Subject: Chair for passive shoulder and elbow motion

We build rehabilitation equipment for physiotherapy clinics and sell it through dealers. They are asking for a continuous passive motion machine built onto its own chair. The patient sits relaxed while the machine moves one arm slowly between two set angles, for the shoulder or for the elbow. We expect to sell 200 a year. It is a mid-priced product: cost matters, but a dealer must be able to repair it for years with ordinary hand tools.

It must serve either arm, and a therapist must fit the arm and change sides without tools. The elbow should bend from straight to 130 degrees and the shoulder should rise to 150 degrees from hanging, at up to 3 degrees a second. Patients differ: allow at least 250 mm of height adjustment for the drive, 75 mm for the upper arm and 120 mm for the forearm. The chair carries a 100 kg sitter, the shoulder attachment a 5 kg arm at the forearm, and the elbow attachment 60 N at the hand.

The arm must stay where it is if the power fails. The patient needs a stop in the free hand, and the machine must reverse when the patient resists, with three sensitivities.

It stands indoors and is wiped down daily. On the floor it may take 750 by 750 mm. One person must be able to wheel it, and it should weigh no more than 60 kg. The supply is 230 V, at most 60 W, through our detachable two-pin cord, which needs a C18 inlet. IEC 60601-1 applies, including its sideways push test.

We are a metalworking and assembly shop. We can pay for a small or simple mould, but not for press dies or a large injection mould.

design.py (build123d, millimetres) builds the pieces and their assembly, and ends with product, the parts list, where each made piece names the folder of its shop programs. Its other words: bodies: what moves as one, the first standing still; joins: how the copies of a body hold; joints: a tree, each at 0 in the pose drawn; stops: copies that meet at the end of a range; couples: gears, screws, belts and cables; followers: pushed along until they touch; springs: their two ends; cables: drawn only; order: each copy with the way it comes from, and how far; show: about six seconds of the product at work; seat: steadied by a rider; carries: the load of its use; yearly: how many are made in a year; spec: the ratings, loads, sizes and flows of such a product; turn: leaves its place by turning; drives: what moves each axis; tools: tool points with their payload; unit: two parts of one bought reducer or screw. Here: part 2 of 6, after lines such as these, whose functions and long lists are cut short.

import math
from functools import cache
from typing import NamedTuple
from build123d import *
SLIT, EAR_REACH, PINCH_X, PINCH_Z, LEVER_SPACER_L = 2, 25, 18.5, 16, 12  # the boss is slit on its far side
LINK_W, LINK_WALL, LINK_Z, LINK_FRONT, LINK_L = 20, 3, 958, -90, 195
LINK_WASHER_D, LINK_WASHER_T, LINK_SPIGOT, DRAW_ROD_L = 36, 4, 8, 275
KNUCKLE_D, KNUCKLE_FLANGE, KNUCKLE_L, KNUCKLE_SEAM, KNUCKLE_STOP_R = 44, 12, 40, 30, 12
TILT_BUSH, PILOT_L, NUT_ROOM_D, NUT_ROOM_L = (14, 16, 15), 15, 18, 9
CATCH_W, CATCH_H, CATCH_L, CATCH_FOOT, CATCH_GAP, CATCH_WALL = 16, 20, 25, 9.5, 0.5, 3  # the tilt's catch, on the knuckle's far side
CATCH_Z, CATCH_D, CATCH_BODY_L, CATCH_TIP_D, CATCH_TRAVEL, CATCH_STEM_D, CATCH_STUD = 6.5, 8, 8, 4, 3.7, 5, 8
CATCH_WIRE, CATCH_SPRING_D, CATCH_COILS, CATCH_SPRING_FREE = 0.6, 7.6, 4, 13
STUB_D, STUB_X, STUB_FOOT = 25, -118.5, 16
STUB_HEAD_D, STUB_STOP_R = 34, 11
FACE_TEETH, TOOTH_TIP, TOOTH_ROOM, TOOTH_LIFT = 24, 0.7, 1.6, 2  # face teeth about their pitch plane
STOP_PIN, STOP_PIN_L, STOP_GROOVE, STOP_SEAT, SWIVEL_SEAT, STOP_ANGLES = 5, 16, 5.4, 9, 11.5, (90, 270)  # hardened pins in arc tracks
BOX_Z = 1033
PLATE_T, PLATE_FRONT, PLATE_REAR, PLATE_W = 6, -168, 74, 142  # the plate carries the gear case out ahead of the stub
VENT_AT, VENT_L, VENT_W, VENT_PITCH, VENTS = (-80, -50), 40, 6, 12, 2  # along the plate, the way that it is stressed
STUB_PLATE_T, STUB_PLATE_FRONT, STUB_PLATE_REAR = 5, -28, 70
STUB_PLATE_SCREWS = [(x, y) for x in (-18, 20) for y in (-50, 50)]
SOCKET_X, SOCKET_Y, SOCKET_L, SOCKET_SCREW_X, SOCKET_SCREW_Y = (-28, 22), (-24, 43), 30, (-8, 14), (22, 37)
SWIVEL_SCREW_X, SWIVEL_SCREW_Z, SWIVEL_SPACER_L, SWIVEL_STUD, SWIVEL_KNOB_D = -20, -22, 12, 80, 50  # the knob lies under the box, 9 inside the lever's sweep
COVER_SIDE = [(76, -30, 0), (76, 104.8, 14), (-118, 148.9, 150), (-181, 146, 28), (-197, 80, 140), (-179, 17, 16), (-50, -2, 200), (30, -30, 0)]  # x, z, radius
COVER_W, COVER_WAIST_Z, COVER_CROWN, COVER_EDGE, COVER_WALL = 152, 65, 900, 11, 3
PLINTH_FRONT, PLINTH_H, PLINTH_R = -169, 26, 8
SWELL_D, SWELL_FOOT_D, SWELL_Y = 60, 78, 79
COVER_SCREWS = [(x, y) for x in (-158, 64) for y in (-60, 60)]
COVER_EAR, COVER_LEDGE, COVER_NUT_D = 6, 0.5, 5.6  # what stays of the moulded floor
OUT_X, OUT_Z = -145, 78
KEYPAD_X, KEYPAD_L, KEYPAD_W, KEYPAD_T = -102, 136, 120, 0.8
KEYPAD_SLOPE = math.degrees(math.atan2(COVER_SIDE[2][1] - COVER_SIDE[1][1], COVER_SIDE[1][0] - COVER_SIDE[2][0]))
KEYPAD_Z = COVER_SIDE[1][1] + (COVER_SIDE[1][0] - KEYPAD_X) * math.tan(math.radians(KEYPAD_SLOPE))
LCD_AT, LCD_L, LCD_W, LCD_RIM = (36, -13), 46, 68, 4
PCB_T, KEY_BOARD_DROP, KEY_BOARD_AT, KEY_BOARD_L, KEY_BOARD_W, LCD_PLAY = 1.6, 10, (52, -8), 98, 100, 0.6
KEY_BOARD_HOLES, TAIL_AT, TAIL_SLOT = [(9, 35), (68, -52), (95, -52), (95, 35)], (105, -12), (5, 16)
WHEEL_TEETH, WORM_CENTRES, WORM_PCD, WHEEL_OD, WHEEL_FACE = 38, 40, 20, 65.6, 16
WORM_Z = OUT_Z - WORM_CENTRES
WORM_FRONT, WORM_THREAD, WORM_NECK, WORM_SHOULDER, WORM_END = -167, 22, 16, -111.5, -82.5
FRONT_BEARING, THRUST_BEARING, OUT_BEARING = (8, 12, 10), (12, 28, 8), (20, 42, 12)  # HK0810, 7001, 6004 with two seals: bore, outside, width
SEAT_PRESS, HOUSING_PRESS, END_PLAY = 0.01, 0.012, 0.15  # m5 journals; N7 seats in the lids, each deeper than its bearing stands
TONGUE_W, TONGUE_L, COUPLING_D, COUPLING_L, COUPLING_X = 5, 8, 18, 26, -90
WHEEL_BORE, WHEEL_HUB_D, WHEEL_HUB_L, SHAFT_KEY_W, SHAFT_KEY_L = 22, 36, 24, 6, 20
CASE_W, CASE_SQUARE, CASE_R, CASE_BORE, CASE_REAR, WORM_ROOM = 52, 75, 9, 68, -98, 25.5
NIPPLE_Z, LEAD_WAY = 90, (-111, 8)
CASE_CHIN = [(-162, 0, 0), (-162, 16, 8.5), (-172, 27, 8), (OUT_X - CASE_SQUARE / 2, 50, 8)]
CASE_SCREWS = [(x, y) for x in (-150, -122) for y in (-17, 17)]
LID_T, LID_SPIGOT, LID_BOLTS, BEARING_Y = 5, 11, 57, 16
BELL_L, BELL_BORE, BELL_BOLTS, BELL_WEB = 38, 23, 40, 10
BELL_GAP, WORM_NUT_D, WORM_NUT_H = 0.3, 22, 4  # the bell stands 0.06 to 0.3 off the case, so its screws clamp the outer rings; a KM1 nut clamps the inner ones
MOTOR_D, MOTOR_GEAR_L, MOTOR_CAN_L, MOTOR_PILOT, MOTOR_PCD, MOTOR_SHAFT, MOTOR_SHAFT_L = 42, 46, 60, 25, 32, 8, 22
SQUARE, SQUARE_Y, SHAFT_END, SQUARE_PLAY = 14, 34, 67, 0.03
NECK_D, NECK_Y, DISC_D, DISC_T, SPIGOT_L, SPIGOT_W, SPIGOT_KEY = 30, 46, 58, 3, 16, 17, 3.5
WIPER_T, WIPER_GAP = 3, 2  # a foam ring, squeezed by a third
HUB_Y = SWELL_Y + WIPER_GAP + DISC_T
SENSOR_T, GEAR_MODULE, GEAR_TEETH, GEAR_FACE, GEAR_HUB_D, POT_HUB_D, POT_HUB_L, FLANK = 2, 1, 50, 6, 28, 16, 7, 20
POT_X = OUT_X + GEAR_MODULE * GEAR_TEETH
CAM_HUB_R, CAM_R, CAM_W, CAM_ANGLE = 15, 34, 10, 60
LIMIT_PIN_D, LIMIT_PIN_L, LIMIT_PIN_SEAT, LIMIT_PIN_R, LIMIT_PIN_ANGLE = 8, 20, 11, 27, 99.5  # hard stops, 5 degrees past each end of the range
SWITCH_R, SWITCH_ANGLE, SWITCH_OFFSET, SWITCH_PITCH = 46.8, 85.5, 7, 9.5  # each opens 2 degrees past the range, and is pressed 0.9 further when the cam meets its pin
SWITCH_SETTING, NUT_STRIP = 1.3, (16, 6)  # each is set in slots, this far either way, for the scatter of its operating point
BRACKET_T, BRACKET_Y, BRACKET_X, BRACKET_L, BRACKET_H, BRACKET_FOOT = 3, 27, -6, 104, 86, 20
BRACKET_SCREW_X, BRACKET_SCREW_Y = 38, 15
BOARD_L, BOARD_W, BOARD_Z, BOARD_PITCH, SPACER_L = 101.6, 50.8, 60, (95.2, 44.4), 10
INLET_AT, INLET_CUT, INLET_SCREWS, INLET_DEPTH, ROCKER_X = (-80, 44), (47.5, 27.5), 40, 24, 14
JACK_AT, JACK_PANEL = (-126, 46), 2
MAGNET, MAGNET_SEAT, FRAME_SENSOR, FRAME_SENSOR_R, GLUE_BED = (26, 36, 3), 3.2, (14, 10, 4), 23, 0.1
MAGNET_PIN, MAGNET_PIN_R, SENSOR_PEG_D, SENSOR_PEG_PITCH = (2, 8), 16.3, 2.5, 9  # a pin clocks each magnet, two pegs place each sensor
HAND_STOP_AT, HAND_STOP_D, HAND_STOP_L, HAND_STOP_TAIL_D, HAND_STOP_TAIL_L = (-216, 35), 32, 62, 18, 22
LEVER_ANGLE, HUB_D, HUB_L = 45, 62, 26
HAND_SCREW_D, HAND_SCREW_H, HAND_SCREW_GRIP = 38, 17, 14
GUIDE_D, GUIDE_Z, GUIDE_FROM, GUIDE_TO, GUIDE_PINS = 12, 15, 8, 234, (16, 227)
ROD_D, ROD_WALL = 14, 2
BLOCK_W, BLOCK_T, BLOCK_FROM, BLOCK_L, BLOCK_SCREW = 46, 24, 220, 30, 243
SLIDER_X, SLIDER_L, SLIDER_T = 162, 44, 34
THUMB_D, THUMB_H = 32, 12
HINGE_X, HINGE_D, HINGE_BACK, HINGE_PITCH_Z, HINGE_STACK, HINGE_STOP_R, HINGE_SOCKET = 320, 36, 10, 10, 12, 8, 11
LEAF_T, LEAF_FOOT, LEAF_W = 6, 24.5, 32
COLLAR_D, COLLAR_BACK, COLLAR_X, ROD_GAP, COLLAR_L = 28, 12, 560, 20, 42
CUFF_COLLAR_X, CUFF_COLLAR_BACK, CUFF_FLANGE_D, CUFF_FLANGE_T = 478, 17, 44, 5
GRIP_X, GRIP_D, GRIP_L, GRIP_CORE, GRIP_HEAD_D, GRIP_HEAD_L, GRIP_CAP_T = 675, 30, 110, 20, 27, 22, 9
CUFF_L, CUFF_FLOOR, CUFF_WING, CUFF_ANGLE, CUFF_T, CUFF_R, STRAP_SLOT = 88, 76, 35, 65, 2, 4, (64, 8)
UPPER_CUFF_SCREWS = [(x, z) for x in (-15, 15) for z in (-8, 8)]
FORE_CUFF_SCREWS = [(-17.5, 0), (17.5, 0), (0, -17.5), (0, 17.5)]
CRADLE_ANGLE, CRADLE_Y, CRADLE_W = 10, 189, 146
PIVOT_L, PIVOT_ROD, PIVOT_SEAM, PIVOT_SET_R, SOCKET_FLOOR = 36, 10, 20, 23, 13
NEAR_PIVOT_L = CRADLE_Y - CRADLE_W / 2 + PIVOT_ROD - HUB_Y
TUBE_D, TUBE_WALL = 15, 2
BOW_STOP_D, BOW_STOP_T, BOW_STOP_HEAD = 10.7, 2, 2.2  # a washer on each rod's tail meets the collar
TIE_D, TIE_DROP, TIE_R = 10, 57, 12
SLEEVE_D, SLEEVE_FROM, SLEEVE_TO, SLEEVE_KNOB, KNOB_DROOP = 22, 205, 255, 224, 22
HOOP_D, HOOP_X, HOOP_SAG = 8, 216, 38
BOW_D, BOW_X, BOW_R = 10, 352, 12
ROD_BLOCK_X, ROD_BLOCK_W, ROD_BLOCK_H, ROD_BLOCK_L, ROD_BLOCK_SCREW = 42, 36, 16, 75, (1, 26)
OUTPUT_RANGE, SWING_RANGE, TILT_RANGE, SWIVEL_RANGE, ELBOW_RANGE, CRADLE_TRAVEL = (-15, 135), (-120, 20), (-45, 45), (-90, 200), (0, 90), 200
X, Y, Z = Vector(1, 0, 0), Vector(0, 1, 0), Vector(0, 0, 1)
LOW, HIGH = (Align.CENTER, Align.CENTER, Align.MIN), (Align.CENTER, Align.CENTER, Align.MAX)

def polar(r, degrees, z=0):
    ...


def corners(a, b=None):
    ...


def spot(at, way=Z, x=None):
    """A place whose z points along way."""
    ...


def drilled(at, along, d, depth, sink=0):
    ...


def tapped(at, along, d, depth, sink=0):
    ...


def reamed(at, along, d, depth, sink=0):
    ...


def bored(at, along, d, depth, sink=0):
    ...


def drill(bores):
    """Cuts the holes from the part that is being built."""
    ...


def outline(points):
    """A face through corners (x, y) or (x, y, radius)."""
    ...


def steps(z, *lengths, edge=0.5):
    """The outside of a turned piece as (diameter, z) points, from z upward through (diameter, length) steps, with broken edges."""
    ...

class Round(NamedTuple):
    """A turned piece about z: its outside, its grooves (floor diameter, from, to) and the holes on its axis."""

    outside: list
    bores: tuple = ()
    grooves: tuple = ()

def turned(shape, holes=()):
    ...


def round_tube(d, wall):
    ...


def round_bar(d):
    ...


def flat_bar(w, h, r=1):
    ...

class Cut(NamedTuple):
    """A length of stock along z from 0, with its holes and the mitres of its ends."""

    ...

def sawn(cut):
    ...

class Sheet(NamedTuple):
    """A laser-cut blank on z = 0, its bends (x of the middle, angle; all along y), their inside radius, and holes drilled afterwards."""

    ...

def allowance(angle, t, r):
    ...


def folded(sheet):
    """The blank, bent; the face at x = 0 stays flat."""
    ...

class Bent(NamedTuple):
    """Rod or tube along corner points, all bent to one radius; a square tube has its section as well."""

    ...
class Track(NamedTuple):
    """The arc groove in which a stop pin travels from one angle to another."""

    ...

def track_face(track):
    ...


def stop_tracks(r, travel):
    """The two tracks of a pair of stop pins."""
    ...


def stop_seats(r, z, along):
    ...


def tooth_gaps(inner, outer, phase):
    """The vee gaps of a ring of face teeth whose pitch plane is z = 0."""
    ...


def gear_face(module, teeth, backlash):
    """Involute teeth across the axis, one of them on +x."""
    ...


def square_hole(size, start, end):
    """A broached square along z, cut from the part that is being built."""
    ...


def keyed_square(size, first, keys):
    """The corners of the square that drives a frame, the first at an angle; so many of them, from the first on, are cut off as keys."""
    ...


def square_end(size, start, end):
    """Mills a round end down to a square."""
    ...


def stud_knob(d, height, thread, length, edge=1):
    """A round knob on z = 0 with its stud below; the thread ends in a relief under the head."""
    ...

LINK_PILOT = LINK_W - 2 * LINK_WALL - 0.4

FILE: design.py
# Both halves of the knuckle have their teeth's pitch plane on z = 0, and their backs below it.
KNUCKLE_RING, KNUCKLE_PILOT, BUSH_FLOOR = KNUCKLE_D - 14, TILT_BUSH[0] - 0.04, -TOOTH_ROOM - TILT_BUSH[2]
KNUCKLE_HALF = Round(steps(-KNUCKLE_FLANGE - LINK_SPIGOT, (LINK_PILOT, LINK_SPIGOT), (KNUCKLE_D, KNUCKLE_FLANGE + TOOTH_TIP), (KNUCKLE_PILOT, PILOT_L), edge=0.3),
                     [drilled((0, 0, TOOTH_TIP + PILOT_L), -Z, 8.5, KNUCKLE_FLANGE + LINK_SPIGOT + PILOT_L + 2)])
KNUCKLE = Round(steps(-KNUCKLE_L, (KNUCKLE_D, KNUCKLE_L + TOOTH_TIP), edge=0.3),
                [tapped((0, 0, TOOTH_TIP), -Z, 8, KNUCKLE_L - NUT_ROOM_L + 4), bored((0, 0, TOOTH_TIP), -Z, TILT_BUSH[1], TOOTH_TIP - BUSH_FLOOR),
                 bored((0, 0, -KNUCKLE_L), Z, NUT_ROOM_D, NUT_ROOM_L)],
                [(KNUCKLE_D - 2, -KNUCKLE_SEAM - 1.1, -KNUCKLE_SEAM)])
STUB_SEAT = LINK_FRONT - KNUCKLE_FLANGE - STUB_X
KNUCKLE_HOLES = [bored((0, 0, TOOTH_TIP), -Z, KNUCKLE_RING, TOOTH_TIP + TOOTH_ROOM), *stop_seats(KNUCKLE_STOP_R, -TOOTH_ROOM, -Z),
                 bored((-KNUCKLE_D / 2, 0, -STUB_SEAT), X, STUB_D, KNUCKLE_D / 2 - STUB_FOOT)]
KNUCKLE_TRACK_DEPTH = STOP_PIN_L - STOP_SEAT - 2 * TOOTH_ROOM + 0.5
INDEX_HOLES = [drilled(polar(KNUCKLE_D / 2, angle - 90, -CATCH_Z), -polar(1, angle - 90), CATCH_TIP_D + 0.2, CATCH_TRAVEL)
               for angle in range(TILT_RANGE[0], TILT_RANGE[1] + 1, 360 // FACE_TEETH)]


def make_knuckle_flange():
    with BuildPart() as flange:
        add(turned(KNUCKLE_HALF, INDEX_HOLES))
        with BuildSketch(Plane.XY.offset(-TOOTH_ROOM)):
            Circle(KNUCKLE_RING / 2)
            Circle(KNUCKLE_PILOT / 2, mode=Mode.SUBTRACT)
        extrude(amount=TOOTH_ROOM + TOOTH_TIP, mode=Mode.SUBTRACT)
        add(tooth_gaps(KNUCKLE_RING / 2, KNUCKLE_D / 2, 0), mode=Mode.SUBTRACT)
        for track in stop_tracks(KNUCKLE_STOP_R, TILT_RANGE):
            extrude(track.moved(Pos(0, 0, -TOOTH_ROOM)), KNUCKLE_TRACK_DEPTH, dir=-Z, mode=Mode.SUBTRACT)
    return flange.part


def make_knuckle():
    with BuildPart() as knuckle:
        add(turned(KNUCKLE, KNUCKLE_HOLES))
        add(tooth_gaps(KNUCKLE_RING / 2, KNUCKLE_D / 2, 0.5), mode=Mode.SUBTRACT)
    return knuckle.part


# Swivelled and tilted, the head's own weight asks up to 30 N m, more than the sprung teeth hold. A sprung pin therefore stands in the flange's rim, in a hole
# for each tooth: it bears 1.4 kN, and binds until a hand has taken the weight. The block's z lies along the link, its y points away from the knuckle.
CATCH_AT = CATCH_L - CATCH_D / 2 - CATCH_WALL
CATCH_BLOCK = Cut(flat_bar(CATCH_W, CATCH_H), CATCH_L, [drilled((0, -CATCH_H / 2, CATCH_AT), Y, CATCH_STEM_D + 0.2, CATCH_H + 1), bored((0, -CATCH_H / 2, CATCH_AT), Y, CATCH_D, CATCH_H - CATCH_WALL)])
CATCH_SPRING_L = CATCH_H - CATCH_WALL - CATCH_GAP - CATCH_BODY_L
CATCH_STUB = stud_knob(CATCH_STEM_D, CATCH_WALL, 4, CATCH_STUD)
CATCH_PIN = CATCH_STUB._replace(outside=CATCH_STUB.outside[:3] + steps(0, (CATCH_STEM_D, CATCH_WALL + CATCH_TRAVEL), (CATCH_STEM_D + 1, CATCH_SPRING_L - CATCH_TRAVEL),
                                                                       (CATCH_D - 0.06, CATCH_BODY_L), (CATCH_TIP_D, CATCH_TRAVEL), edge=0.3))


def make_catch_block():
    with BuildPart() as block:
        add(sawn(CATCH_BLOCK))
        with Locations((0, -CATCH_H / 2, CATCH_FOOT)):
            Box(CATCH_W, CATCH_GAP, CATCH_L, align=(Align.CENTER, Align.MIN, Align.MIN), mode=Mode.SUBTRACT)
    return block.part


def make_catch_pin():
    return turned(CATCH_PIN)


def make_catch_spring():
    with BuildPart() as spring:
        with BuildSketch():
            Circle(CATCH_SPRING_D / 2)
            Circle(CATCH_SPRING_D / 2 - CATCH_WIRE, mode=Mode.SUBTRACT)
        extrude(amount=CATCH_SPRING_L)
    return spring.part


STUB_L = BOX_Z - PLATE_T - STUB_PLATE_T - LINK_Z - STUB_FOOT
STUB_GROOVE_D = 2 * -SWIVEL_SCREW_X - 9  # the clamp's screw lies in this groove, so the box cannot be lifted off
STUB = Round(steps(-STUB_L, (STUB_D - 0.05, STUB_L - SOCKET_L), (STUB_HEAD_D - 0.05, SOCKET_L), edge=0.8), grooves=[(STUB_GROOVE_D, SWIVEL_SCREW_Z - 4, SWIVEL_SCREW_Z + 4)])
STUB_HOLES = [reamed((STUB_STOP_R, 0, 0), -Z, STOP_PIN - 0.02, SWIVEL_SEAT)]

# ================================================================ Drive box
# The socket is a split clamp, screwed to the plate by one jaw. The knob bears on balls, so 3.5 N m on it gives 4 kN and holds 55 N m; the tilted box and the patient's arm ask 37.
SOCKET_SCREWS = [Vector(x, y) for x in SOCKET_SCREW_X for y in SOCKET_SCREW_Y]
SOCKET_BORE = bored((0, 0, -SOCKET_L), Z, STUB_HEAD_D, SOCKET_L + 1, STUB_HEAD_D + 1.6)
SOCKET_TOP_HOLES = [tapped(p, -Z, 5, 13) for p in SOCKET_SCREWS]
SWIVEL_THREAD_L = 13  # the thread keeps clear of the stub's bore
SOCKET_CLAMP_HOLES = [drilled((SWIVEL_SCREW_X, SOCKET_Y[1], SWIVEL_SCREW_Z), -Y, 8.5, SOCKET_Y[1] - SOCKET_Y[0] - SWIVEL_THREAD_L), tapped((SWIVEL_SCREW_X, SOCKET_Y[0], SWIVEL_SCREW_Z), Y, 8, SWIVEL_THREAD_L + 4)]


def socket_outline():
    return outline([(x, y, 3) for k, y in enumerate(SOCKET_Y) for x in SOCKET_X[::1 - 2 * k]])


def make_swivel_socket():
    with BuildPart() as socket:
        extrude(socket_outline(), SOCKET_L, dir=-Z)
        drill([SOCKET_BORE, *SOCKET_TOP_HOLES, *SOCKET_CLAMP_HOLES])
        Box(-SOCKET_X[0], SLIT, SOCKET_L, align=(Align.MAX, Align.CENTER, Align.MAX), mode=Mode.SUBTRACT)
    return socket.part


ROD_BLOCK_SCREWS = [(ROD_BLOCK_X + ROD_BLOCK_SCREW[0], side * ROD_BLOCK_SCREW[1]) for side in (-1, 1)]
BRACKET_SCREWS = [(BRACKET_X + x, y) for x, y in corners(2 * BRACKET_SCREW_X, 2 * BRACKET_SCREW_Y)]
INLET_SCREWS_AT = [(INLET_AT[0], INLET_AT[1] + side * INLET_SCREWS / 2) for side in (-1, 1)]
JACK_RECESS = bored((*JACK_AT, PLATE_T), -Z, 16, PLATE_T - JACK_PANEL)  # GX12 panel socket


def stub_plate():
    with BuildSketch() as blank:
        with Locations(((STUB_PLATE_FRONT + STUB_PLATE_REAR) / 2, 0)):
            RectangleRounded(STUB_PLATE_REAR - STUB_PLATE_FRONT, PLATE_W, 4)
        with Locations(*[(x + 5, y + math.copysign(5, y)) for x, y in COVER_SCREWS if x > 0]):
            RectangleRounded(24, 24, 5, mode=Mode.SUBTRACT)  # room for the cover's screws
        with Locations((SWIVEL_SCREW_X, SOCKET_Y[1] + SWIVEL_SPACER_L + 4)):
            RectangleRounded(36, 30, 4, align=(Align.CENTER, Align.MIN), mode=Mode.SUBTRACT)  # room for the swivel knob
        with Locations(*STUB_PLATE_SCREWS):
            Circle(2.75, mode=Mode.SUBTRACT)
        add(track_face(Track(STUB_STOP_R, -SWIVEL_RANGE[1], -SWIVEL_RANGE[0], STOP_PIN + 1)), mode=Mode.SUBTRACT)
    top = Vector(0, 0, STUB_PLATE_T)
    return Sheet(blank.face(), STUB_PLATE_T, holes=[*[drilled(p + top, -Z, 5.5, STUB_PLATE_T + 1, 11.5) for p in SOCKET_SCREWS], *[tapped(Vector(p) + top, -Z, 4, STUB_PLATE_T + 2) for p in ROD_BLOCK_SCREWS]])


def base_plate():
    with BuildSketch() as blank:
        with Locations(((PLATE_FRONT + PLATE_REAR) / 2, 0)):
            RectangleRounded(PLATE_REAR - PLATE_FRONT, PLATE_W, PLINTH_R)
        add(outline([(PLATE_FRONT + 1, HAND_STOP_AT[1] + 17), *[(HAND_STOP_AT[0] - 17, HAND_STOP_AT[1] + y, 15) for y in (17, -17)], (PLATE_FRONT + 1, HAND_STOP_AT[1] - 17)]))  # ear for the hand stop
        with Locations(HAND_STOP_AT):
            Circle(HAND_STOP_TAIL_D / 2 + 0.4, mode=Mode.SUBTRACT)
            Rectangle(20, 6, align=(Align.MAX, Align.CENTER), mode=Mode.SUBTRACT)
        for places, d in ((CASE_SCREWS, 6.6), (COVER_SCREWS, 4.5), ([JACK_AT], 12.2)):
            with Locations(*places):
                Circle(d / 2, mode=Mode.SUBTRACT)
        with Locations(INLET_AT):
            RectangleRounded(*INLET_CUT, 2, mode=Mode.SUBTRACT)  # IEC 60320 inlet module
        with Locations(VENT_AT), GridLocations(0, VENT_PITCH, 1, VENTS):
            SlotOverall(VENT_L, VENT_W, mode=Mode.SUBTRACT)  # vents
    return Sheet(blank.face(), PLATE_T, holes=[tapped((x, y, PLATE_T), -Z, d, PLATE_T + 2) for places, d in ((STUB_PLATE_SCREWS, 5), (BRACKET_SCREWS + INLET_SCREWS_AT, 3)) for x, y in places])


def make_base_plate():
    with BuildPart() as plate:
        add(folded(base_plate()))
        drill([JACK_RECESS])
    return plate.part


KEYPAD = Pos(KEYPAD_X, 0, KEYPAD_Z) * Rot(0, KEYPAD_SLOPE, 0)  # x runs down the slope


@cache
def cover_body(inset):
    """The cover's outside, or with an inset the room inside it: a crowned body with rolled edges on a narrower plinth."""
    side = outline(COVER_SIDE)
    with BuildPart() as body:
        with BuildSketch(Plane.XZ):
            add(Face(side.outer_wire().offset_2d(-inset)) if inset else side)
        extrude(amount=COVER_W, both=True)
        with BuildSketch(Plane.YZ):
            with BuildLine():
                ends = [CenterArc((side * (COVER_W / 2 - COVER_CROWN), COVER_WAIST_Z), COVER_CROWN - inset, 90 - 90 * side - 8, 16) for side in (-1, 1)]
                Line(ends[0] @ 1, ends[1] @ 0)
                Line(ends[1] @ 1, ends[0] @ 0)
            make_face()
        extrude(amount=300, both=True, mode=Mode.INTERSECT)
        flanks = body.faces().sort_by(Axis.Y)
        fillet([e for e in (*flanks[0].edges(), *flanks[-1].edges()) if e.center().Z > COVER_SIDE[0][1] + inset + 1], COVER_EDGE - inset)
        with BuildSketch(Plane.XY.offset(-1)):
            with Locations((PLINTH_FRONT / 2 + 10, 0)):
                RectangleRounded(20 - PLINTH_FRONT - 2 * inset, PLATE_W - 2 * inset, PLINTH_R - inset)
        extrude(amount=PLINTH_H + 2 * inset)
        split(bisect_by=Plane.XY.offset(inset))
        if inset:
            chin = body.edges().filter_by(Axis.Y).sort_by_distance((PLINTH_FRONT + inset, 0, COVER_SIDE[5][1]))[0]
            with Locations(Pos(chin.center()) * Rot(0, 45, 0)):
                Box(inset / 2, chin.length + 2 * inset, inset / 2)  # the melt rounds this edge
        for side in (-1, 1):
            with Locations(spot((OUT_X, side * (SWELL_Y - inset), OUT_Z), side * Y)):
                Cone(SWELL_FOOT_D / 2 - inset / 4, SWELL_D / 2 - inset / 4, 4.5, align=HIGH)
    return body.part


def keypad_openings():
    """For the display and the keypad's tail; the keypad is stuck on over both, and over the heads of the key board's studs."""
    with BuildSketch() as openings:
        with Locations(LCD_AT):
            RectangleRounded(LCD_L + LCD_PLAY, LCD_W + LCD_PLAY, 2 + LCD_PLAY / 2)
        with Locations(TAIL_AT):
            RectangleRounded(*TAIL_SLOT, 2.3)
    return openings.sketch


def floor_opening():
    """The floor is cut away, all but an ear in each corner."""
    inset, (front, _), (rear, ear) = COVER_WALL + COVER_LEDGE, COVER_SCREWS[0], COVER_SCREWS[-1]
    half = [(PLINTH_FRONT + inset, ear - COVER_EAR, 3.5), (front + COVER_EAR, ear - COVER_EAR, 5), (front + COVER_EAR, PLATE_W / 2 - inset, 3.5),
            (rear - COVER_EAR, PLATE_W / 2 - inset, 3.5), (rear - COVER_EAR, ear - COVER_EAR, 5), (COVER_SIDE[0][0] - inset, ear - COVER_EAR, 3.5)]
    return outline([(x, side * y, r) for side in (-1, 1) for x, y, r in half[::-side]])


COVER_FLOOR_HOLES = [drilled((x, y, 0), Z, COVER_NUT_D, COVER_WALL + 1) for x, y in COVER_SCREWS]
COVER_KEYPAD_HOLES = [drilled((KEYPAD * Pos(x, y)).position, -KEYPAD.z_axis.direction, 3.4, COVER_WALL + 1, 7) for x, y in KEY_BOARD_HOLES]
COVER_SENSOR_HOLES = [drilled((OUT_X + x * SENSOR_PEG_PITCH / 2, side * SWELL_Y, OUT_Z + FRAME_SENSOR_R), -side * Y, SENSOR_PEG_D + 0.1, COVER_WALL + 1) for side in (-1, 1) for x in (-1, 1)]
NECK_HOLE = NECK_D + 2


def make_cover():
    """One skin without a seam: its nose and flanks are undercut, so it is rotationally moulded and then routed."""
    with BuildPart() as cover:
        add(cover_body(0))
        add(cover_body(COVER_WALL), mode=Mode.SUBTRACT)
        extrude(floor_opening(), COVER_WALL, dir=Z, mode=Mode.SUBTRACT)
        extrude(keypad_openings().moved(KEYPAD * Pos(0, 0, 1)), COVER_WALL + 2, dir=-KEYPAD.z_axis.direction, mode=Mode.SUBTRACT)
        with Locations(spot((OUT_X, 0, OUT_Z), Y)):
            Cylinder(NECK_HOLE / 2, 2 * COVER_W, mode=Mode.SUBTRACT)
        drill(COVER_FLOOR_HOLES + COVER_KEYPAD_HOLES + COVER_SENSOR_HOLES)
    return cover.part


def circuit_board(length, width, holes):
    with BuildPart() as board:
        with BuildSketch():
            Rectangle(length, width)
            with Locations(*holes):
                Circle(1.6, mode=Mode.SUBTRACT)
        extrude(amount=PCB_T)
    return board.part


def board_bracket():
    """x runs up from the board's middle; the foot is bent under the motor."""
    t = BRACKET_T
    root, bend = 2 * t - BOARD_Z, allowance(90, t, t)
    foot = root - bend
    with BuildSketch() as blank:
        add(outline([(x, side * BRACKET_L / 2, 3) for side in (-1, 1) for x in (foot - BRACKET_FOOT + t, BRACKET_H - BOARD_Z + 1)[::side]]))
        with Locations((-38, 0)):
            RectangleRounded(14, 60, 6, mode=Mode.SUBTRACT)  # way for the leads
    feet = [drilled((-BOARD_Z, side * BRACKET_SCREW_X, BRACKET_Y - BRACKET_SCREW_Y), X, 3.6, t + 1) for side in (-1, 1)]
    return Sheet(blank.face(), t, [(root - bend / 2, 90)], t, [*feet, *[tapped((z, x, t), -Z, 3, t + 1.5) for x, z in corners(*BOARD_PITCH)]])


# The gear case is drawn in the box's own coordinates.
CASE_TOP, CASE_BACK = OUT_Z + CASE_SQUARE / 2, OUT_X + CASE_SQUARE / 2
CASE_SIDE = [(CASE_REAR, 0, 0), (CASE_REAR, WORM_Z + CASE_W / 2, 0), (CASE_BACK, WORM_Z + CASE_W / 2, 8.5), (CASE_BACK, CASE_TOP, CASE_R), (CASE_CHIN[-1][0], CASE_TOP, CASE_R), *CASE_CHIN[::-1]]
CASE_SIDE_HOLES = {side: [tapped((OUT_X + x, side * CASE_W / 2, OUT_Z + z), -side * Y, 5, 12) for x, z in corners(LID_BOLTS)] for side in (-1, 1)}
CASE_WHEEL_ROOM = bored((OUT_X, CASE_W / 2, OUT_Z), -Y, CASE_BORE, CASE_W + 1, CASE_BORE + 1)
CASE_REAR_HOLES = [bored((CASE_REAR, 0, WORM_Z), -X, THRUST_BEARING[1], CASE_REAR - WORM_SHOULDER, THRUST_BEARING[1] + 1),
                   bored((CASE_REAR, 0, WORM_Z), -X, WORM_ROOM, CASE_REAR - WORM_FRONT - FRONT_BEARING[2] + 1),
                   reamed((WORM_FRONT + FRONT_BEARING[2] - 1, 0, WORM_Z), -X, FRONT_BEARING[1] - 0.02, FRONT_BEARING[2]),
                   *[tapped((CASE_REAR, y, WORM_Z + z), -X, 4, 14) for y, z in corners(BELL_BOLTS)]]
CASE_JIG_HOLES = [*[tapped((x, y, 0), Z, 6, 14) for x, y in CASE_SCREWS], tapped((CASE_BACK, 0, NIPPLE_Z), -X, 6, 9),
                  drilled((LEAD_WAY[0], CASE_W / 2, LEAD_WAY[1]), -Y, 6, CASE_W + 1)]  # the hand stop's leads cross through the foot


def make_gear_case():
    """Closed by the sealed bearings, and packed with 25 g of polyglycol worm gear grease."""
    with BuildPart() as case:
        with BuildSketch(Plane.XZ):
            add(outline(CASE_SIDE))
        extrude(amount=CASE_W / 2, both=True)
        drill([CASE_WHEEL_ROOM, *CASE_SIDE_HOLES[1], *CASE_SIDE_HOLES[-1], *CASE_REAR_HOLES, *CASE_JIG_HOLES])
    return case.part


def rounded_square(w, r):
    return outline([(*corners(w)[k], r) for k in (0, 2, 3, 1)])


LID_PILOT, LID_SEAT = CASE_BORE - 0.12, BEARING_Y + OUT_BEARING[2] + END_PLAY - CASE_W / 2
LID_HOLES = [bored((0, 0, -LID_SPIGOT), Z, OUT_BEARING[1] - HOUSING_PRESS, LID_SPIGOT + LID_SEAT, OUT_BEARING[1] + 1), bored((0, 0, -LID_SPIGOT), Z, 36, LID_SPIGOT + LID_T + 1),
             *[drilled((x, y, 0), Z, 5.5, LID_T + 1) for x, y in corners(LID_BOLTS)]]
LIMIT_PINS = [polar(LIMIT_PIN_R, side * LIMIT_PIN_ANGLE, LID_T) for side in (-1, 1)]
LID_PIN_HOLES = [reamed(p, -Z, LIMIT_PIN_D - 0.02, LIMIT_PIN_SEAT) for p in LIMIT_PINS]


@cache
def make_gear_case_lid():
    with BuildPart() as lid:
        extrude(rounded_square(CASE_SQUARE, CASE_R), LID_T)
        Cylinder(LID_PILOT / 2, LID_SPIGOT, align=HIGH)
        drill(LID_HOLES + LID_PIN_HOLES)
    return lid.part


BELL_PILOT = WORM_SHOULDER + 2 * THRUST_BEARING[2] - CASE_REAR - BELL_GAP
MOTOR_SCREWS = [polar(MOTOR_PCD / 2, 45 + 90 * k) for k in range(4)]
BELL_HOLES = [bored((0, 0, 0), Z, BELL_BORE, BELL_L + 1), bored((0, 0, 0), Z, THRUST_BEARING[1], BELL_PILOT),
              *[hole for p in MOTOR_SCREWS for hole in (drilled(p, Z, 4.5, BELL_L + 1), bored(p, Z, 7.5, BELL_L - BELL_WEB))],
              *[drilled((x, y, 0), Z, 4.5, BELL_L + 1) for x, y in corners(BELL_BOLTS)]]
BELL_MOTOR_HOLES = [bored((0, 0, BELL_L), -Z, MOTOR_PILOT + 0.05, 3, MOTOR_PILOT + 0.8)]


def make_motor_bell():
    with BuildPart() as bell:
        extrude(rounded_square(CASE_W, 5), BELL_L)
        drill(BELL_HOLES + BELL_MOTOR_HOLES)
    return bell.part


# The worm's origin is under the output axis; its z is the box's x.
WORM_NUT_Z = WORM_SHOULDER + 2 * THRUST_BEARING[2] - OUT_X
WORM_STUD_Z = WORM_NUT_Z - 2  # the thread begins under the rear bearing
WORM_SHAFT = Round(steps(WORM_FRONT - OUT_X, (FRONT_BEARING[0] - 0.02, OUT_X - WORM_THREAD / 2 - WORM_FRONT), (WORM_PCD, WORM_THREAD), (WORM_NECK, WORM_SHOULDER - OUT_X - WORM_THREAD / 2),
                         (THRUST_BEARING[0] + SEAT_PRESS, WORM_STUD_Z + OUT_X - WORM_SHOULDER), (THRUST_BEARING[0], WORM_END - OUT_X - WORM_STUD_Z)))


def make_worm():
    # The thread is drawn as its pitch cylinder
    with BuildPart() as worm:
        add(turned(WORM_SHAFT))
        with Locations(*[(side * (TONGUE_W / 2 - 0.05 + 5), 0, WORM_END - OUT_X) for side in (-1, 1)]):
            Box(10, 14, TONGUE_L, align=HIGH, mode=Mode.SUBTRACT)
    return worm.part


COUPLING = Round(steps(0, (COUPLING_D, COUPLING_L)), [reamed((0, 0, COUPLING_L), -Z, MOTOR_SHAFT + 0.02, COUPLING_L + 1, MOTOR_SHAFT + 1)])
COUPLING_SCREW_Z = 18
COUPLING_HOLES = [tapped((COUPLING_D / 2, 0, COUPLING_SCREW_Z), -X, 5, 7)]


def make_coupling():
    with BuildPart() as coupling:
        add(turned(COUPLING, COUPLING_HOLES))
        Box(TONGUE_W, 2 * COUPLING_D, TONGUE_L, align=LOW, mode=Mode.SUBTRACT)
    return coupling.part


WHEEL_HUB = (WHEEL_HUB_L - WHEEL_FACE) / 2
WORM_WHEEL = Round(steps(-WHEEL_HUB_L / 2, (WHEEL_HUB_D, WHEEL_HUB), (WHEEL_OD, WHEEL_FACE), (WHEEL_HUB_D, WHEEL_HUB), edge=0.3), [bored((0, 0, WHEEL_HUB_L / 2), -Z, WHEEL_BORE, WHEEL_HUB_L + 1, WHEEL_BORE + 1)])
KEYWAY_FLOOR, KEYWAY_TOP = WHEEL_BORE / 2 - 3.5, WHEEL_BORE / 2 + 2.8  # DIN 6885


def make_worm_wheel():
    # The teeth are drawn as the throat that wraps the worm
    with BuildPart() as wheel:
        add(turned(WORM_WHEEL))
        Torus(WORM_CENTRES, WORM_PCD / 2 + 0.1, mode=Mode.SUBTRACT)
        Box(KEYWAY_TOP, SHAFT_KEY_W, WHEEL_HUB_L, align=(Align.MIN, Align.CENTER, Align.CENTER), mode=Mode.SUBTRACT)
    return wheel.part


SHAFT_COLLAR_D, SPACER_T, WHEEL_SEAT = 26.5, BEARING_Y - WHEEL_HUB_L / 2, WHEEL_BORE - 0.02
WHEEL_SPACER = Round(steps(0, (SHAFT_COLLAR_D, SPACER_T), edge=0.3), [bored((0, 0, SPACER_T), -Z, OUT_BEARING[0] + 0.15, SPACER_T + 1)])


def shaft_blank(stock=0):
    """The output shaft's turned outside; stock is what its three seats have over their sizes, for grinding."""
    end, journal = (OUT_BEARING[0] - 0.5, SHAFT_END - SQUARE_Y), OUT_BEARING[0] + SEAT_PRESS + stock
    return Round(steps(-SHAFT_END, end, (journal, SQUARE_Y - BEARING_Y), (SHAFT_COLLAR_D, SPACER_T), (WHEEL_SEAT + stock, WHEEL_HUB_L - 0.5), (journal, SQUARE_Y - WHEEL_HUB_L / 2 + 0.5), end),
                 [tapped((0, 0, side * SHAFT_END), -side * Z, 4, 14) for side in (-1, 1)])


def make_output_shaft():
    with BuildPart() as shaft:
        add(turned(shaft_blank()))
        square_end(SQUARE - SQUARE_PLAY, SQUARE_Y, SHAFT_END)
        square_end(SQUARE - SQUARE_PLAY, -SHAFT_END, -SQUARE_Y)
        with BuildSketch(Plane.YZ.offset(KEYWAY_FLOOR)):
            SlotOverall(SHAFT_KEY_L, SHAFT_KEY_W, rotation=90)
        extrude(amount=5, mode=Mode.SUBTRACT)
    return shaft.part

FLANGE_SOCKET, FLANGE_FACE = SHAFT_END - NECK_Y + 0.5, HUB_Y - NECK_Y
FLANGE_TIP, FLANGE_SCREW_Z = FLANGE_FACE + SPIGOT_L, FLANGE_SOCKET + 7.5  # its screw is reached from outside, through the hand screw's hole
OUTPUT_FLANGE = Round(steps(0, (NECK_D, FLANGE_FACE - DISC_T), (DISC_D, DISC_T), (23.5, SPIGOT_L)),
                      [bored((0, 0, 0), Z, SQUARE, FLANGE_SOCKET + 3), tapped((0, 0, FLANGE_TIP), -Z, 10, SPIGOT_L + 2.5), bored((0, 0, FLANGE_TIP), -Z, 8.5, FLANGE_TIP - FLANGE_SCREW_Z),
                       drilled((0, 0, FLANGE_TIP), -Z, 4.5, FLANGE_TIP - FLANGE_SOCKET)])
SPIGOT = keyed_square(SPIGOT_W - SQUARE_PLAY, 135, 2)  # its two upper corners are cut off


@cache
def make_output_flange():
    with BuildPart() as flange:
        add(turned(OUTPUT_FLANGE))
        square_hole(SQUARE, 0, FLANGE_SOCKET)
        with BuildSketch(Plane.XY.offset(FLANGE_FACE)):
            Circle(NECK_D / 2)
            add(outline(SPIGOT), mode=Mode.SUBTRACT)
        extrude(amount=SPIGOT_L, mode=Mode.SUBTRACT)
    return flange.part


def wiper_ring():
    with BuildSketch() as blank:
        Circle(DISC_D / 2 + 0.5)
        Circle(0.97 * NECK_D / 2, mode=Mode.SUBTRACT)
    return Sheet(blank.face(), WIPER_T)


GEAR_D, GEAR_BACKLASH, SENSOR_L = GEAR_MODULE * (GEAR_TEETH + 2), 0.12, NECK_Y - SQUARE_Y
SHAFT_GEAR = Round(steps(0, (GEAR_HUB_D, SENSOR_L - GEAR_FACE), (GEAR_D, GEAR_FACE), edge=0.1), [drilled((0, 0, SENSOR_L), -Z, SQUARE, SENSOR_L + 1)])
POT_GEAR = Round(steps(0, (GEAR_D, GEAR_FACE), (POT_HUB_D, POT_HUB_L), edge=0.1), [reamed((0, 0, 0), Z, 6.02, GEAR_FACE + POT_HUB_L + 1)])
POT_GEAR_SCREW_Z = GEAR_FACE + 3
POT_GEAR_HOLES = [tapped((0, POT_HUB_D / 2, POT_GEAR_SCREW_Z), -Y, 3, 6.5)]


def make_shaft_gear():
    with BuildPart() as gear:
        extrude(gear_face(GEAR_MODULE, GEAR_TEETH, GEAR_BACKLASH).moved(Pos(0, 0, SENSOR_L - GEAR_FACE)), GEAR_FACE, dir=Z)
        Cylinder(GEAR_HUB_D / 2, SENSOR_L, align=LOW)
        square_hole(SQUARE, 0, SENSOR_L)
    return gear.part


def make_pot_gear():
    with BuildPart() as gear:
        extrude(gear_face(GEAR_MODULE, GEAR_TEETH, GEAR_BACKLASH), GEAR_FACE, dir=Z)
        Cylinder(POT_HUB_D / 2, GEAR_FACE + POT_HUB_L, align=LOW)
        drill([*POT_GEAR.bores, *POT_GEAR_HOLES])
    return gear.part


def limit_cam():
    """A finger that points to the rear at mid-travel; the blank has the broach's pilot hole."""
    with BuildSketch() as blank:
        Circle(CAM_HUB_R)
        with Locations(polar((CAM_R - CAM_W / 2) / 2, CAM_ANGLE)):
            SlotCenterToCenter(CAM_R - CAM_W / 2, CAM_W, rotation=CAM_ANGLE)
        Circle(SQUARE / 2 - 0.2, mode=Mode.SUBTRACT)
    return Sheet(blank.face(), SENSOR_L)


def make_limit_cam():
    with BuildPart() as cam:
        add(folded(limit_cam()))
        square_hole(SQUARE, 0, SENSOR_L)
    return cam.part


def pot_plate():
    reach = POT_X - OUT_X
    with BuildSketch() as blank:
        add(outline([(x, side * y, 4) for side in (-1, 1) for x, y in ((LID_BOLTS / 2 - 7, CASE_SQUARE / 2 - 1), (LID_BOLTS / 2 + 8, CASE_SQUARE / 2 - 1), (reach + 14, 11))[::-side]]))
        for x, y, d in ((LID_BOLTS / 2, -LID_BOLTS / 2, 5.5), (LID_BOLTS / 2, LID_BOLTS / 2, 5.5), (reach, 0, 7.3), (reach + 7.8, 0, 3)):
            with Locations((x, y)):
                Circle(d / 2, mode=Mode.SUBTRACT)
    return Sheet(blank.face(), SENSOR_T)


SWITCHES = [Rot(0, 0, side * SWITCH_ANGLE) * spot((SWITCH_R, side * -SWITCH_OFFSET, SENSOR_T + 3.2), side * Z, side * Y) * Pos(0, 0, -3.2) for side in (-1, 1)]
SWITCH_SCREWS = [Vector(p.X, p.Y, SENSOR_T) for place in SWITCHES for side in (-1, 1) for p in [(place * Pos(side * SWITCH_PITCH / 2, 0, 0)).position]]


def switch_plate():
    with BuildSketch() as blank:
        add(outline([(x, side * y, 4) for side in (-1, 1) for x, y in ((-8, SWITCH_R + 7), (23, SWITCH_R + 7), (LID_BOLTS / 2 + 9, CASE_SQUARE / 2))[::-side]]))
        with Locations((-8, 0)):
            RectangleRounded(56, 68, 8, mode=Mode.SUBTRACT)
        with Locations(*[(LID_BOLTS / 2, side * LID_BOLTS / 2) for side in (-1, 1)]):
            Circle(2.75, mode=Mode.SUBTRACT)
        for p in SWITCH_SCREWS:
            with Locations((p.X, p.Y)):
                SlotCenterToCenter(2 * SWITCH_SETTING, 2.3, rotation=math.copysign(SWITCH_ANGLE, p.Y), mode=Mode.SUBTRACT)
    return Sheet(blank.face(), SENSOR_T)


def nut_strip():
    """Takes both screws of a switch, behind the plate."""
    with BuildSketch() as blank:
        RectangleRounded(*NUT_STRIP, 1.5)
    return Sheet(blank.face(), SENSOR_T, holes=[tapped((side * SWITCH_PITCH / 2, 0, SENSOR_T), -Z, 2, SENSOR_T + 1) for side in (-1, 1)])


@cache
def make_nut_strip():
    return folded(nut_strip())


def make_hand_stop_body():
    with BuildPart() as body:
        Cylinder(HAND_STOP_D / 2, HAND_STOP_L, align=LOW)
        fillet(body.edges().sort_by(Axis.Z)[-1], 4)
        Cylinder(HAND_STOP_D / 2 - 2, HAND_STOP_L - 2, align=LOW, mode=Mode.SUBTRACT)
        Cylinder(8.15, HAND_STOP_L, align=LOW, mode=Mode.SUBTRACT)
    return body.part


def make_hand_stop_tail():
    with BuildPart() as tail:
        Cylinder(HAND_STOP_TAIL_D / 2, HAND_STOP_TAIL_L, align=HIGH)
        fillet(tail.edges().sort_by(Axis.Z)[0], 4)
        Cylinder(HAND_STOP_D / 2, 3, align=LOW)
        Cylinder(HAND_STOP_D / 2 - 2.1, 11, align=LOW)
        Cylinder(2.2, 60, mode=Mode.SUBTRACT)  # way for the cord
        with Locations((0, 0, 3)):
            Cylinder(HAND_STOP_D / 2 - 4, 8, align=LOW, mode=Mode.SUBTRACT)
    return tail.part


# ================================================================ Shoulder lever
def hub_bores(length):
    """Each hub carries a ring magnet, by which the box reads which frame is on and where it points."""
    return [bored((0, 0, 0), Z, MAGNET[1] + 0.1, MAGNET_SEAT), drilled((0, 0, 0), Z, SPIGOT_W, SPIGOT_L + 2), drilled((0, 0, 0), Z, 10.5, length + 1)]


# The pin in a magnet's notch sets its north pole. From the middle of the flange's keyed side that lies at 0 degrees on either pivot of the cradle,
# and at 135 or 225 for the lever's two seatings: the sensor's angle less the potentiometer's gives this code.
LEVER_NORTH, CRADLE_NORTH = 180, 90 - CRADLE_ANGLE


def magnet_pin_hole(angle):
    return reamed(polar(MAGNET_PIN_R, angle, MAGNET_SEAT), Z, MAGNET_PIN[0] - 0.02, MAGNET_PIN[1] - MAGNET[2])


def hub(shape, holes, socket):
    with BuildPart() as piece:
        add(turned(shape, holes))
        extrude(outline(socket), SPIGOT_L + 0.5, dir=Z, mode=Mode.SUBTRACT)
    return piece.part


GUIDE_MOUTH = math.sqrt((HUB_D / 2) ** 2 - (GUIDE_Z - GUIDE_D / 2) ** 2)
SHOULDER_HUB = Round(steps(0, (HUB_D, HUB_L), edge=1), hub_bores(HUB_L))
HUB_ROD_HOLES = [bored((GUIDE_MOUTH, y, HUB_L / 2), -X, GUIDE_D + 0.03, GUIDE_MOUTH - GUIDE_FROM) for y in (-GUIDE_Z, GUIDE_Z)]
HUB_PIN_HOLES = [*[drilled((GUIDE_PINS[0], y, 0), Z, 4, 22.5) for y in (-GUIDE_Z, GUIDE_Z)], magnet_pin_hole(LEVER_NORTH)]
HUB_SOCKET = keyed_square(SPIGOT_W, 45 - LEVER_ANGLE, 1)


def make_shoulder_hub():
    return hub(SHOULDER_HUB, HUB_ROD_HOLES + HUB_PIN_HOLES, HUB_SOCKET)


HAND_SCREW_L, LONG_HAND_SCREW_L = HUB_L - SPIGOT_L + HAND_SCREW_GRIP, PIVOT_L
HAND_SCREW, LONG_HAND_SCREW = (stud_knob(HAND_SCREW_D, HAND_SCREW_H, 10, length, 1.5) for length in (HAND_SCREW_L, LONG_HAND_SCREW_L))
THUMB_SCREW_L = 28
THUMB_SCREW = stud_knob(THUMB_D, THUMB_H, 6, THUMB_SCREW_L)


def lever_rod(stock, start, end, pins, way=Y):
    return Cut(stock, end - start, [drilled(way * (stock["d"] / 2) + Z * (x - start), -way, 4, stock["d"] + 1) for x in pins])


# Rods and blocks lie with their z along the lever, their y along the output axis and their x down across the lever.
ROD_TUBE, PIN_DEEP = round_tube(ROD_D, ROD_WALL), 22.2
GUIDE_ROD = lever_rod(round_bar(GUIDE_D), GUIDE_FROM, GUIDE_TO, GUIDE_PINS)
UPPER_ROD_FROM, UPPER_ROD_TO = SLIDER_X - SLIDER_L / 2, HINGE_X - HINGE_D / 2 + HINGE_SOCKET
UPPER_ROD = lever_rod(round_bar(ROD_D), UPPER_ROD_FROM, UPPER_ROD_TO, [SLIDER_X])
FORE_ROD_FROM, FORE_ROD_TO = HINGE_X + LEAF_FOOT, COLLAR_X + COLLAR_D / 2 - 2
FOREARM_ROD = lever_rod(ROD_TUBE, FORE_ROD_FROM, FORE_ROD_TO, [COLLAR_X], X)
GRIP_ROD_FROM, GRIP_ROD_TO = CUFF_COLLAR_X - COLLAR_D / 2 + 2, GRIP_X + GRIP_HEAD_D / 2 - 2
GRIP_ROD = lever_rod(ROD_TUBE, GRIP_ROD_FROM, GRIP_ROD_TO, [CUFF_COLLAR_X, GRIP_X], X)
HEAD_BLOCK = Cut(flat_bar(BLOCK_W, BLOCK_T), BLOCK_L, [
    drilled((0, 0, BLOCK_L), -Z, ROD_D + 0.5, BLOCK_L + 1), *[bored((x, 0, 0), Z, GUIDE_D + 0.1, GUIDE_TO - BLOCK_FROM) for x in (-GUIDE_Z, GUIDE_Z)],
    *[drilled((x, -BLOCK_T / 2, GUIDE_PINS[1] - BLOCK_FROM), Y, 4, PIN_DEEP - 1.5) for x in (-GUIDE_Z, GUIDE_Z)], tapped((-BLOCK_W / 2, 0, BLOCK_SCREW - BLOCK_FROM), X, 6, 19)])
SLIDER_Y = (SLIDER_T - BLOCK_T) / 2
SLIDER_BLOCK = Cut(flat_bar(BLOCK_W, SLIDER_T), SLIDER_L, [
    reamed((0, -SLIDER_Y, 0), Z, ROD_D + 0.03, SLIDER_L + 1, ROD_D + 0.6), *[drilled((x, -SLIDER_Y, 0), Z, GUIDE_D + 0.2, SLIDER_L + 1) for x in (-GUIDE_Z, GUIDE_Z)],
    drilled((0, -SLIDER_T / 2, SLIDER_L / 2), Y, 4, 25), *[tapped((z, SLIDER_T / 2, SLIDER_L / 2 + x), -Y, 4, 9.5) for x, z in UPPER_CUFF_SCREWS]])

# Both halves of the hinge have their teeth's pitch plane on z = 0, and their backs below it.
HINGE_RING, HINGE_DEPTH = HINGE_D - 13, HINGE_PITCH_Z + HINGE_BACK
HINGE_DISC = Round(steps(-HINGE_DEPTH, (HINGE_D, HINGE_DEPTH + TOOTH_TIP), edge=0.3), [tapped((0, 0, TOOTH_TIP), -Z, 6, HINGE_DEPTH + 3), bored((0, 0, TOOTH_TIP), -Z, HINGE_RING, TOOTH_TIP + TOOTH_ROOM)])
HINGE_DISC_HOLES = [bored((-HINGE_D / 2, 0, -HINGE_PITCH_Z), X, ROD_D, HINGE_SOCKET), *stop_seats(HINGE_STOP_R, -TOOTH_ROOM, -Z)]


def make_hinge_disc():
    with BuildPart() as disc:
        add(turned(HINGE_DISC, HINGE_DISC_HOLES))
        add(tooth_gaps(HINGE_RING / 2, HINGE_D / 2, 0), mode=Mode.SUBTRACT)
    return disc.part


TOOTH_RING = Round(steps(LEAF_T - HINGE_STACK, (HINGE_D, HINGE_STACK - LEAF_T + TOOTH_TIP), edge=0.3),
                   [drilled((0, 0, TOOTH_TIP), -Z, 6.2, HINGE_STACK), bored((0, 0, TOOTH_TIP), -Z, HINGE_RING, TOOTH_TIP + TOOTH_ROOM)])


def make_tooth_ring():
    with BuildPart() as half:
        add(turned(TOOTH_RING))
        for track in stop_tracks(HINGE_STOP_R, ELBOW_RANGE):
            extrude(track, HINGE_STACK, dir=-Z, mode=Mode.SUBTRACT)
        add(tooth_gaps(HINGE_RING / 2, HINGE_D / 2, 0.5), mode=Mode.SUBTRACT)
    return half.part


def hinge_leaf():
    """Carries the tooth ring; its foot is bent round the hinge, to the forearm rod."""
    t = r = LEAF_T
    root, bend, rod = LEAF_FOOT - r, allowance(90, t, r), HINGE_STACK + HINGE_PITCH_Z
    end = root + bend + rod - t - r + ROD_D / 2 + 5
    with BuildSketch() as blank:
        Circle(LEAF_W / 2)
        add(outline([(0, -LEAF_W / 2), (end, -LEAF_W / 2, 8), (end, LEAF_W / 2, 8), (0, LEAF_W / 2)]))
    return Sheet(blank.face(), t, [(root + bend / 2, 90)], r, [drilled((0, 0, t), -Z, 6.5, t + 1), drilled((LEAF_FOOT + t, 0, rod), -X, ROD_D, t + 1)])


def cross_hole(d, z, hole, way=X):
    return drilled(way * (d / 2) + Z * z, -way, hole, d + 1)


def rod_seat(d, z, play):
    return reamed((d / 2, 0, z), -X, ROD_D + play, d + 1)


# Collars and grip lie with their z outward from the box and their x along the lever; z = 0 is the inner rod's axis in the collars, the outer rod's in the grip.
GUIDE_COLLAR = Round(steps(-COLLAR_BACK, (COLLAR_D, COLLAR_L), edge=0.8))
GUIDE_COLLAR_HOLES = [rod_seat(COLLAR_D, 0, 0.03), cross_hole(COLLAR_D, ROD_GAP, ROD_D + 0.5), cross_hole(COLLAR_D, 0, 4, Y)]
CUFF_FACE = COLLAR_L - COLLAR_BACK + 0.5 + CUFF_FLANGE_T
CUFF_COLLAR = Round(steps(-CUFF_COLLAR_BACK, (COLLAR_D, CUFF_FACE - CUFF_FLANGE_T + CUFF_COLLAR_BACK), (CUFF_FLANGE_D, CUFF_FLANGE_T)), [tapped((0, 0, -CUFF_COLLAR_BACK), Z, 6, 12)])
CUFF_COLLAR_HOLES = [cross_hole(COLLAR_D, 0, ROD_D + 0.5), rod_seat(COLLAR_D, ROD_GAP, 0.03), cross_hole(COLLAR_D, ROD_GAP, 4, Y), *[tapped((x, y, CUFF_FACE), -Z, 4, CUFF_FLANGE_T + 1.5) for x, y in FORE_CUFF_SCREWS]]
GRIP_BAR = Round(steps(-GRIP_HEAD_L / 2, (GRIP_HEAD_D, GRIP_HEAD_L), (GRIP_CORE, GRIP_L)), [tapped((0, 0, GRIP_HEAD_L / 2 + GRIP_L), -Z, 8, 16)])
GRIP_BAR_HOLES = [rod_seat(GRIP_HEAD_D, 0, 0.03), cross_hole(GRIP_HEAD_D, 0, 4, Y)]
GRIP_CAP_STUD = 13
GRIP_CAP = stud_knob(GRIP_D, GRIP_CAP_T, 8, GRIP_CAP_STUD)


def trough(length, floor, wing, angle, slots, screws=(), corner=6):
    """A limb rest: a floor with two wings, each slotted for a strap."""
    bend = allowance(angle, CUFF_T, CUFF_R)
    with BuildSketch() as blank:
        RectangleRounded(floor + 2 * (bend + wing), length, corner)
        with Locations(*[(side * (floor / 2 + bend + wing - 11), y) for side in (-1, 1) for y in slots]):
            SlotOverall(*STRAP_SLOT, rotation=90, mode=Mode.SUBTRACT)
        for y, x in screws:
            with Locations((x, y)):
                Circle(2.25, mode=Mode.SUBTRACT)
    return Sheet(blank.face(), CUFF_T, [(side * (floor + bend) / 2, angle) for side in (-1, 1)], CUFF_R)


def cuff(screws):
    return trough(CUFF_L, CUFF_FLOOR, CUFF_WING, CUFF_ANGLE, [0], screws)


# ================================================================ Elbow cradle and tray
def pivot(length):
    return Round(steps(0, (HUB_D, length), edge=1), hub_bores(length), [(HUB_D - 3, length - PIVOT_SEAM - 1.3, length - PIVOT_SEAM)])


def pivot_holes(length, down):
    """Sockets for the tube and the tie bar, and their set screws from the outer face."""
    z, holes = length - PIVOT_ROD, []
    for way, d in ((X, TUBE_D), (down, TIE_D)):
        holes += [bored(way * (HUB_D / 2) + Z * z, -way, d + 0.1, HUB_D / 2 - SOCKET_FLOOR), tapped(way * PIVOT_SET_R, Z, 6, z - 1.5)]
    return holes


# Either pivot goes on the drive, the far one for the right arm. A cap in the idle socket takes that pivot's hand screw.
NEAR_PIVOT, FAR_PIVOT = pivot(NEAR_PIVOT_L), pivot(PIVOT_L)
NEAR_PIVOT_HOLES, FAR_PIVOT_HOLES = [*pivot_holes(NEAR_PIVOT_L, -Y), magnet_pin_hole(CRADLE_NORTH)], [*pivot_holes(PIVOT_L, Y), magnet_pin_hole(-CRADLE_NORTH)]
NEAR_SOCKET = keyed_square(SPIGOT_W, 45 - CRADLE_ANGLE, 2)
FAR_SOCKET = [(x, -y) for x, y in NEAR_SOCKET[::-1]]
SOCKET_CAP = Round(steps(0, (MAGNET[0] - 0.5, MAGNET_SEAT), (SPIGOT_W - 0.2, SPIGOT_L - MAGNET_SEAT)), [tapped((0, 0, SPIGOT_L), -Z, 10, SPIGOT_L + 3)])


def make_near_pivot():
    return hub(NEAR_PIVOT, NEAR_PIVOT_HOLES, NEAR_SOCKET)


def make_far_pivot():
    return hub(FAR_PIVOT, FAR_PIVOT_HOLES, FAR_SOCKET)


TIE_BAR = Bent(TIE_D, [(0, side * CRADLE_W / 2, z) for side in (-1, 1) for z in (-TIE_DROP, -SOCKET_FLOOR)[::side]], TIE_R)
BOW_TAIL = SOCKET_FLOOR + BOW_STOP_HEAD + BOW_STOP_T
TUBE_TO = BOW_TAIL + CRADLE_TRAVEL
CRADLE_TUBE = Cut(round_tube(TUBE_D, TUBE_WALL), TUBE_TO - SOCKET_FLOOR)
CRADLE_COLLAR = Round(steps(0, (SLEEVE_D, SLEEVE_TO - SLEEVE_FROM), edge=0.8), [drilled((0, 0, 0), Z, BOW_D + 0.2, SLEEVE_TO - SLEEVE_FROM + 1), bored((0, 0, 0), Z, TUBE_D + 0.1, TUBE_TO - SLEEVE_FROM)])
CRADLE_COLLAR_HOLES = [tapped((SLEEVE_D / 2, 0, SLEEVE_KNOB - SLEEVE_FROM), -X, 6, 9)]
HOOP_R = ((CRADLE_W / 2) ** 2 + HOOP_SAG**2) / (2 * HOOP_SAG)
HOOP_ANGLE = math.degrees(math.asin(CRADLE_W / 2 / HOOP_R) - math.atan(SLEEVE_D / 2 / HOOP_R))  # to each side of its lowest point


def make_wrist_hoop():
    with BuildPart() as hoop:
        with BuildLine(Plane.YZ) as path:
            CenterArc((0, HOOP_R - HOOP_SAG), HOOP_R, -90 - HOOP_ANGLE, 2 * HOOP_ANGLE)
        with BuildSketch(Plane(path.line @ 0, z_dir=path.line % 0)):
            Circle(HOOP_D / 2)
        sweep()
    return hoop.part


def bow_stop():
    with BuildSketch() as blank:
        Circle(BOW_STOP_D / 2)
        Circle(2.1, mode=Mode.SUBTRACT)
    return Sheet(blank.face(), BOW_STOP_T)
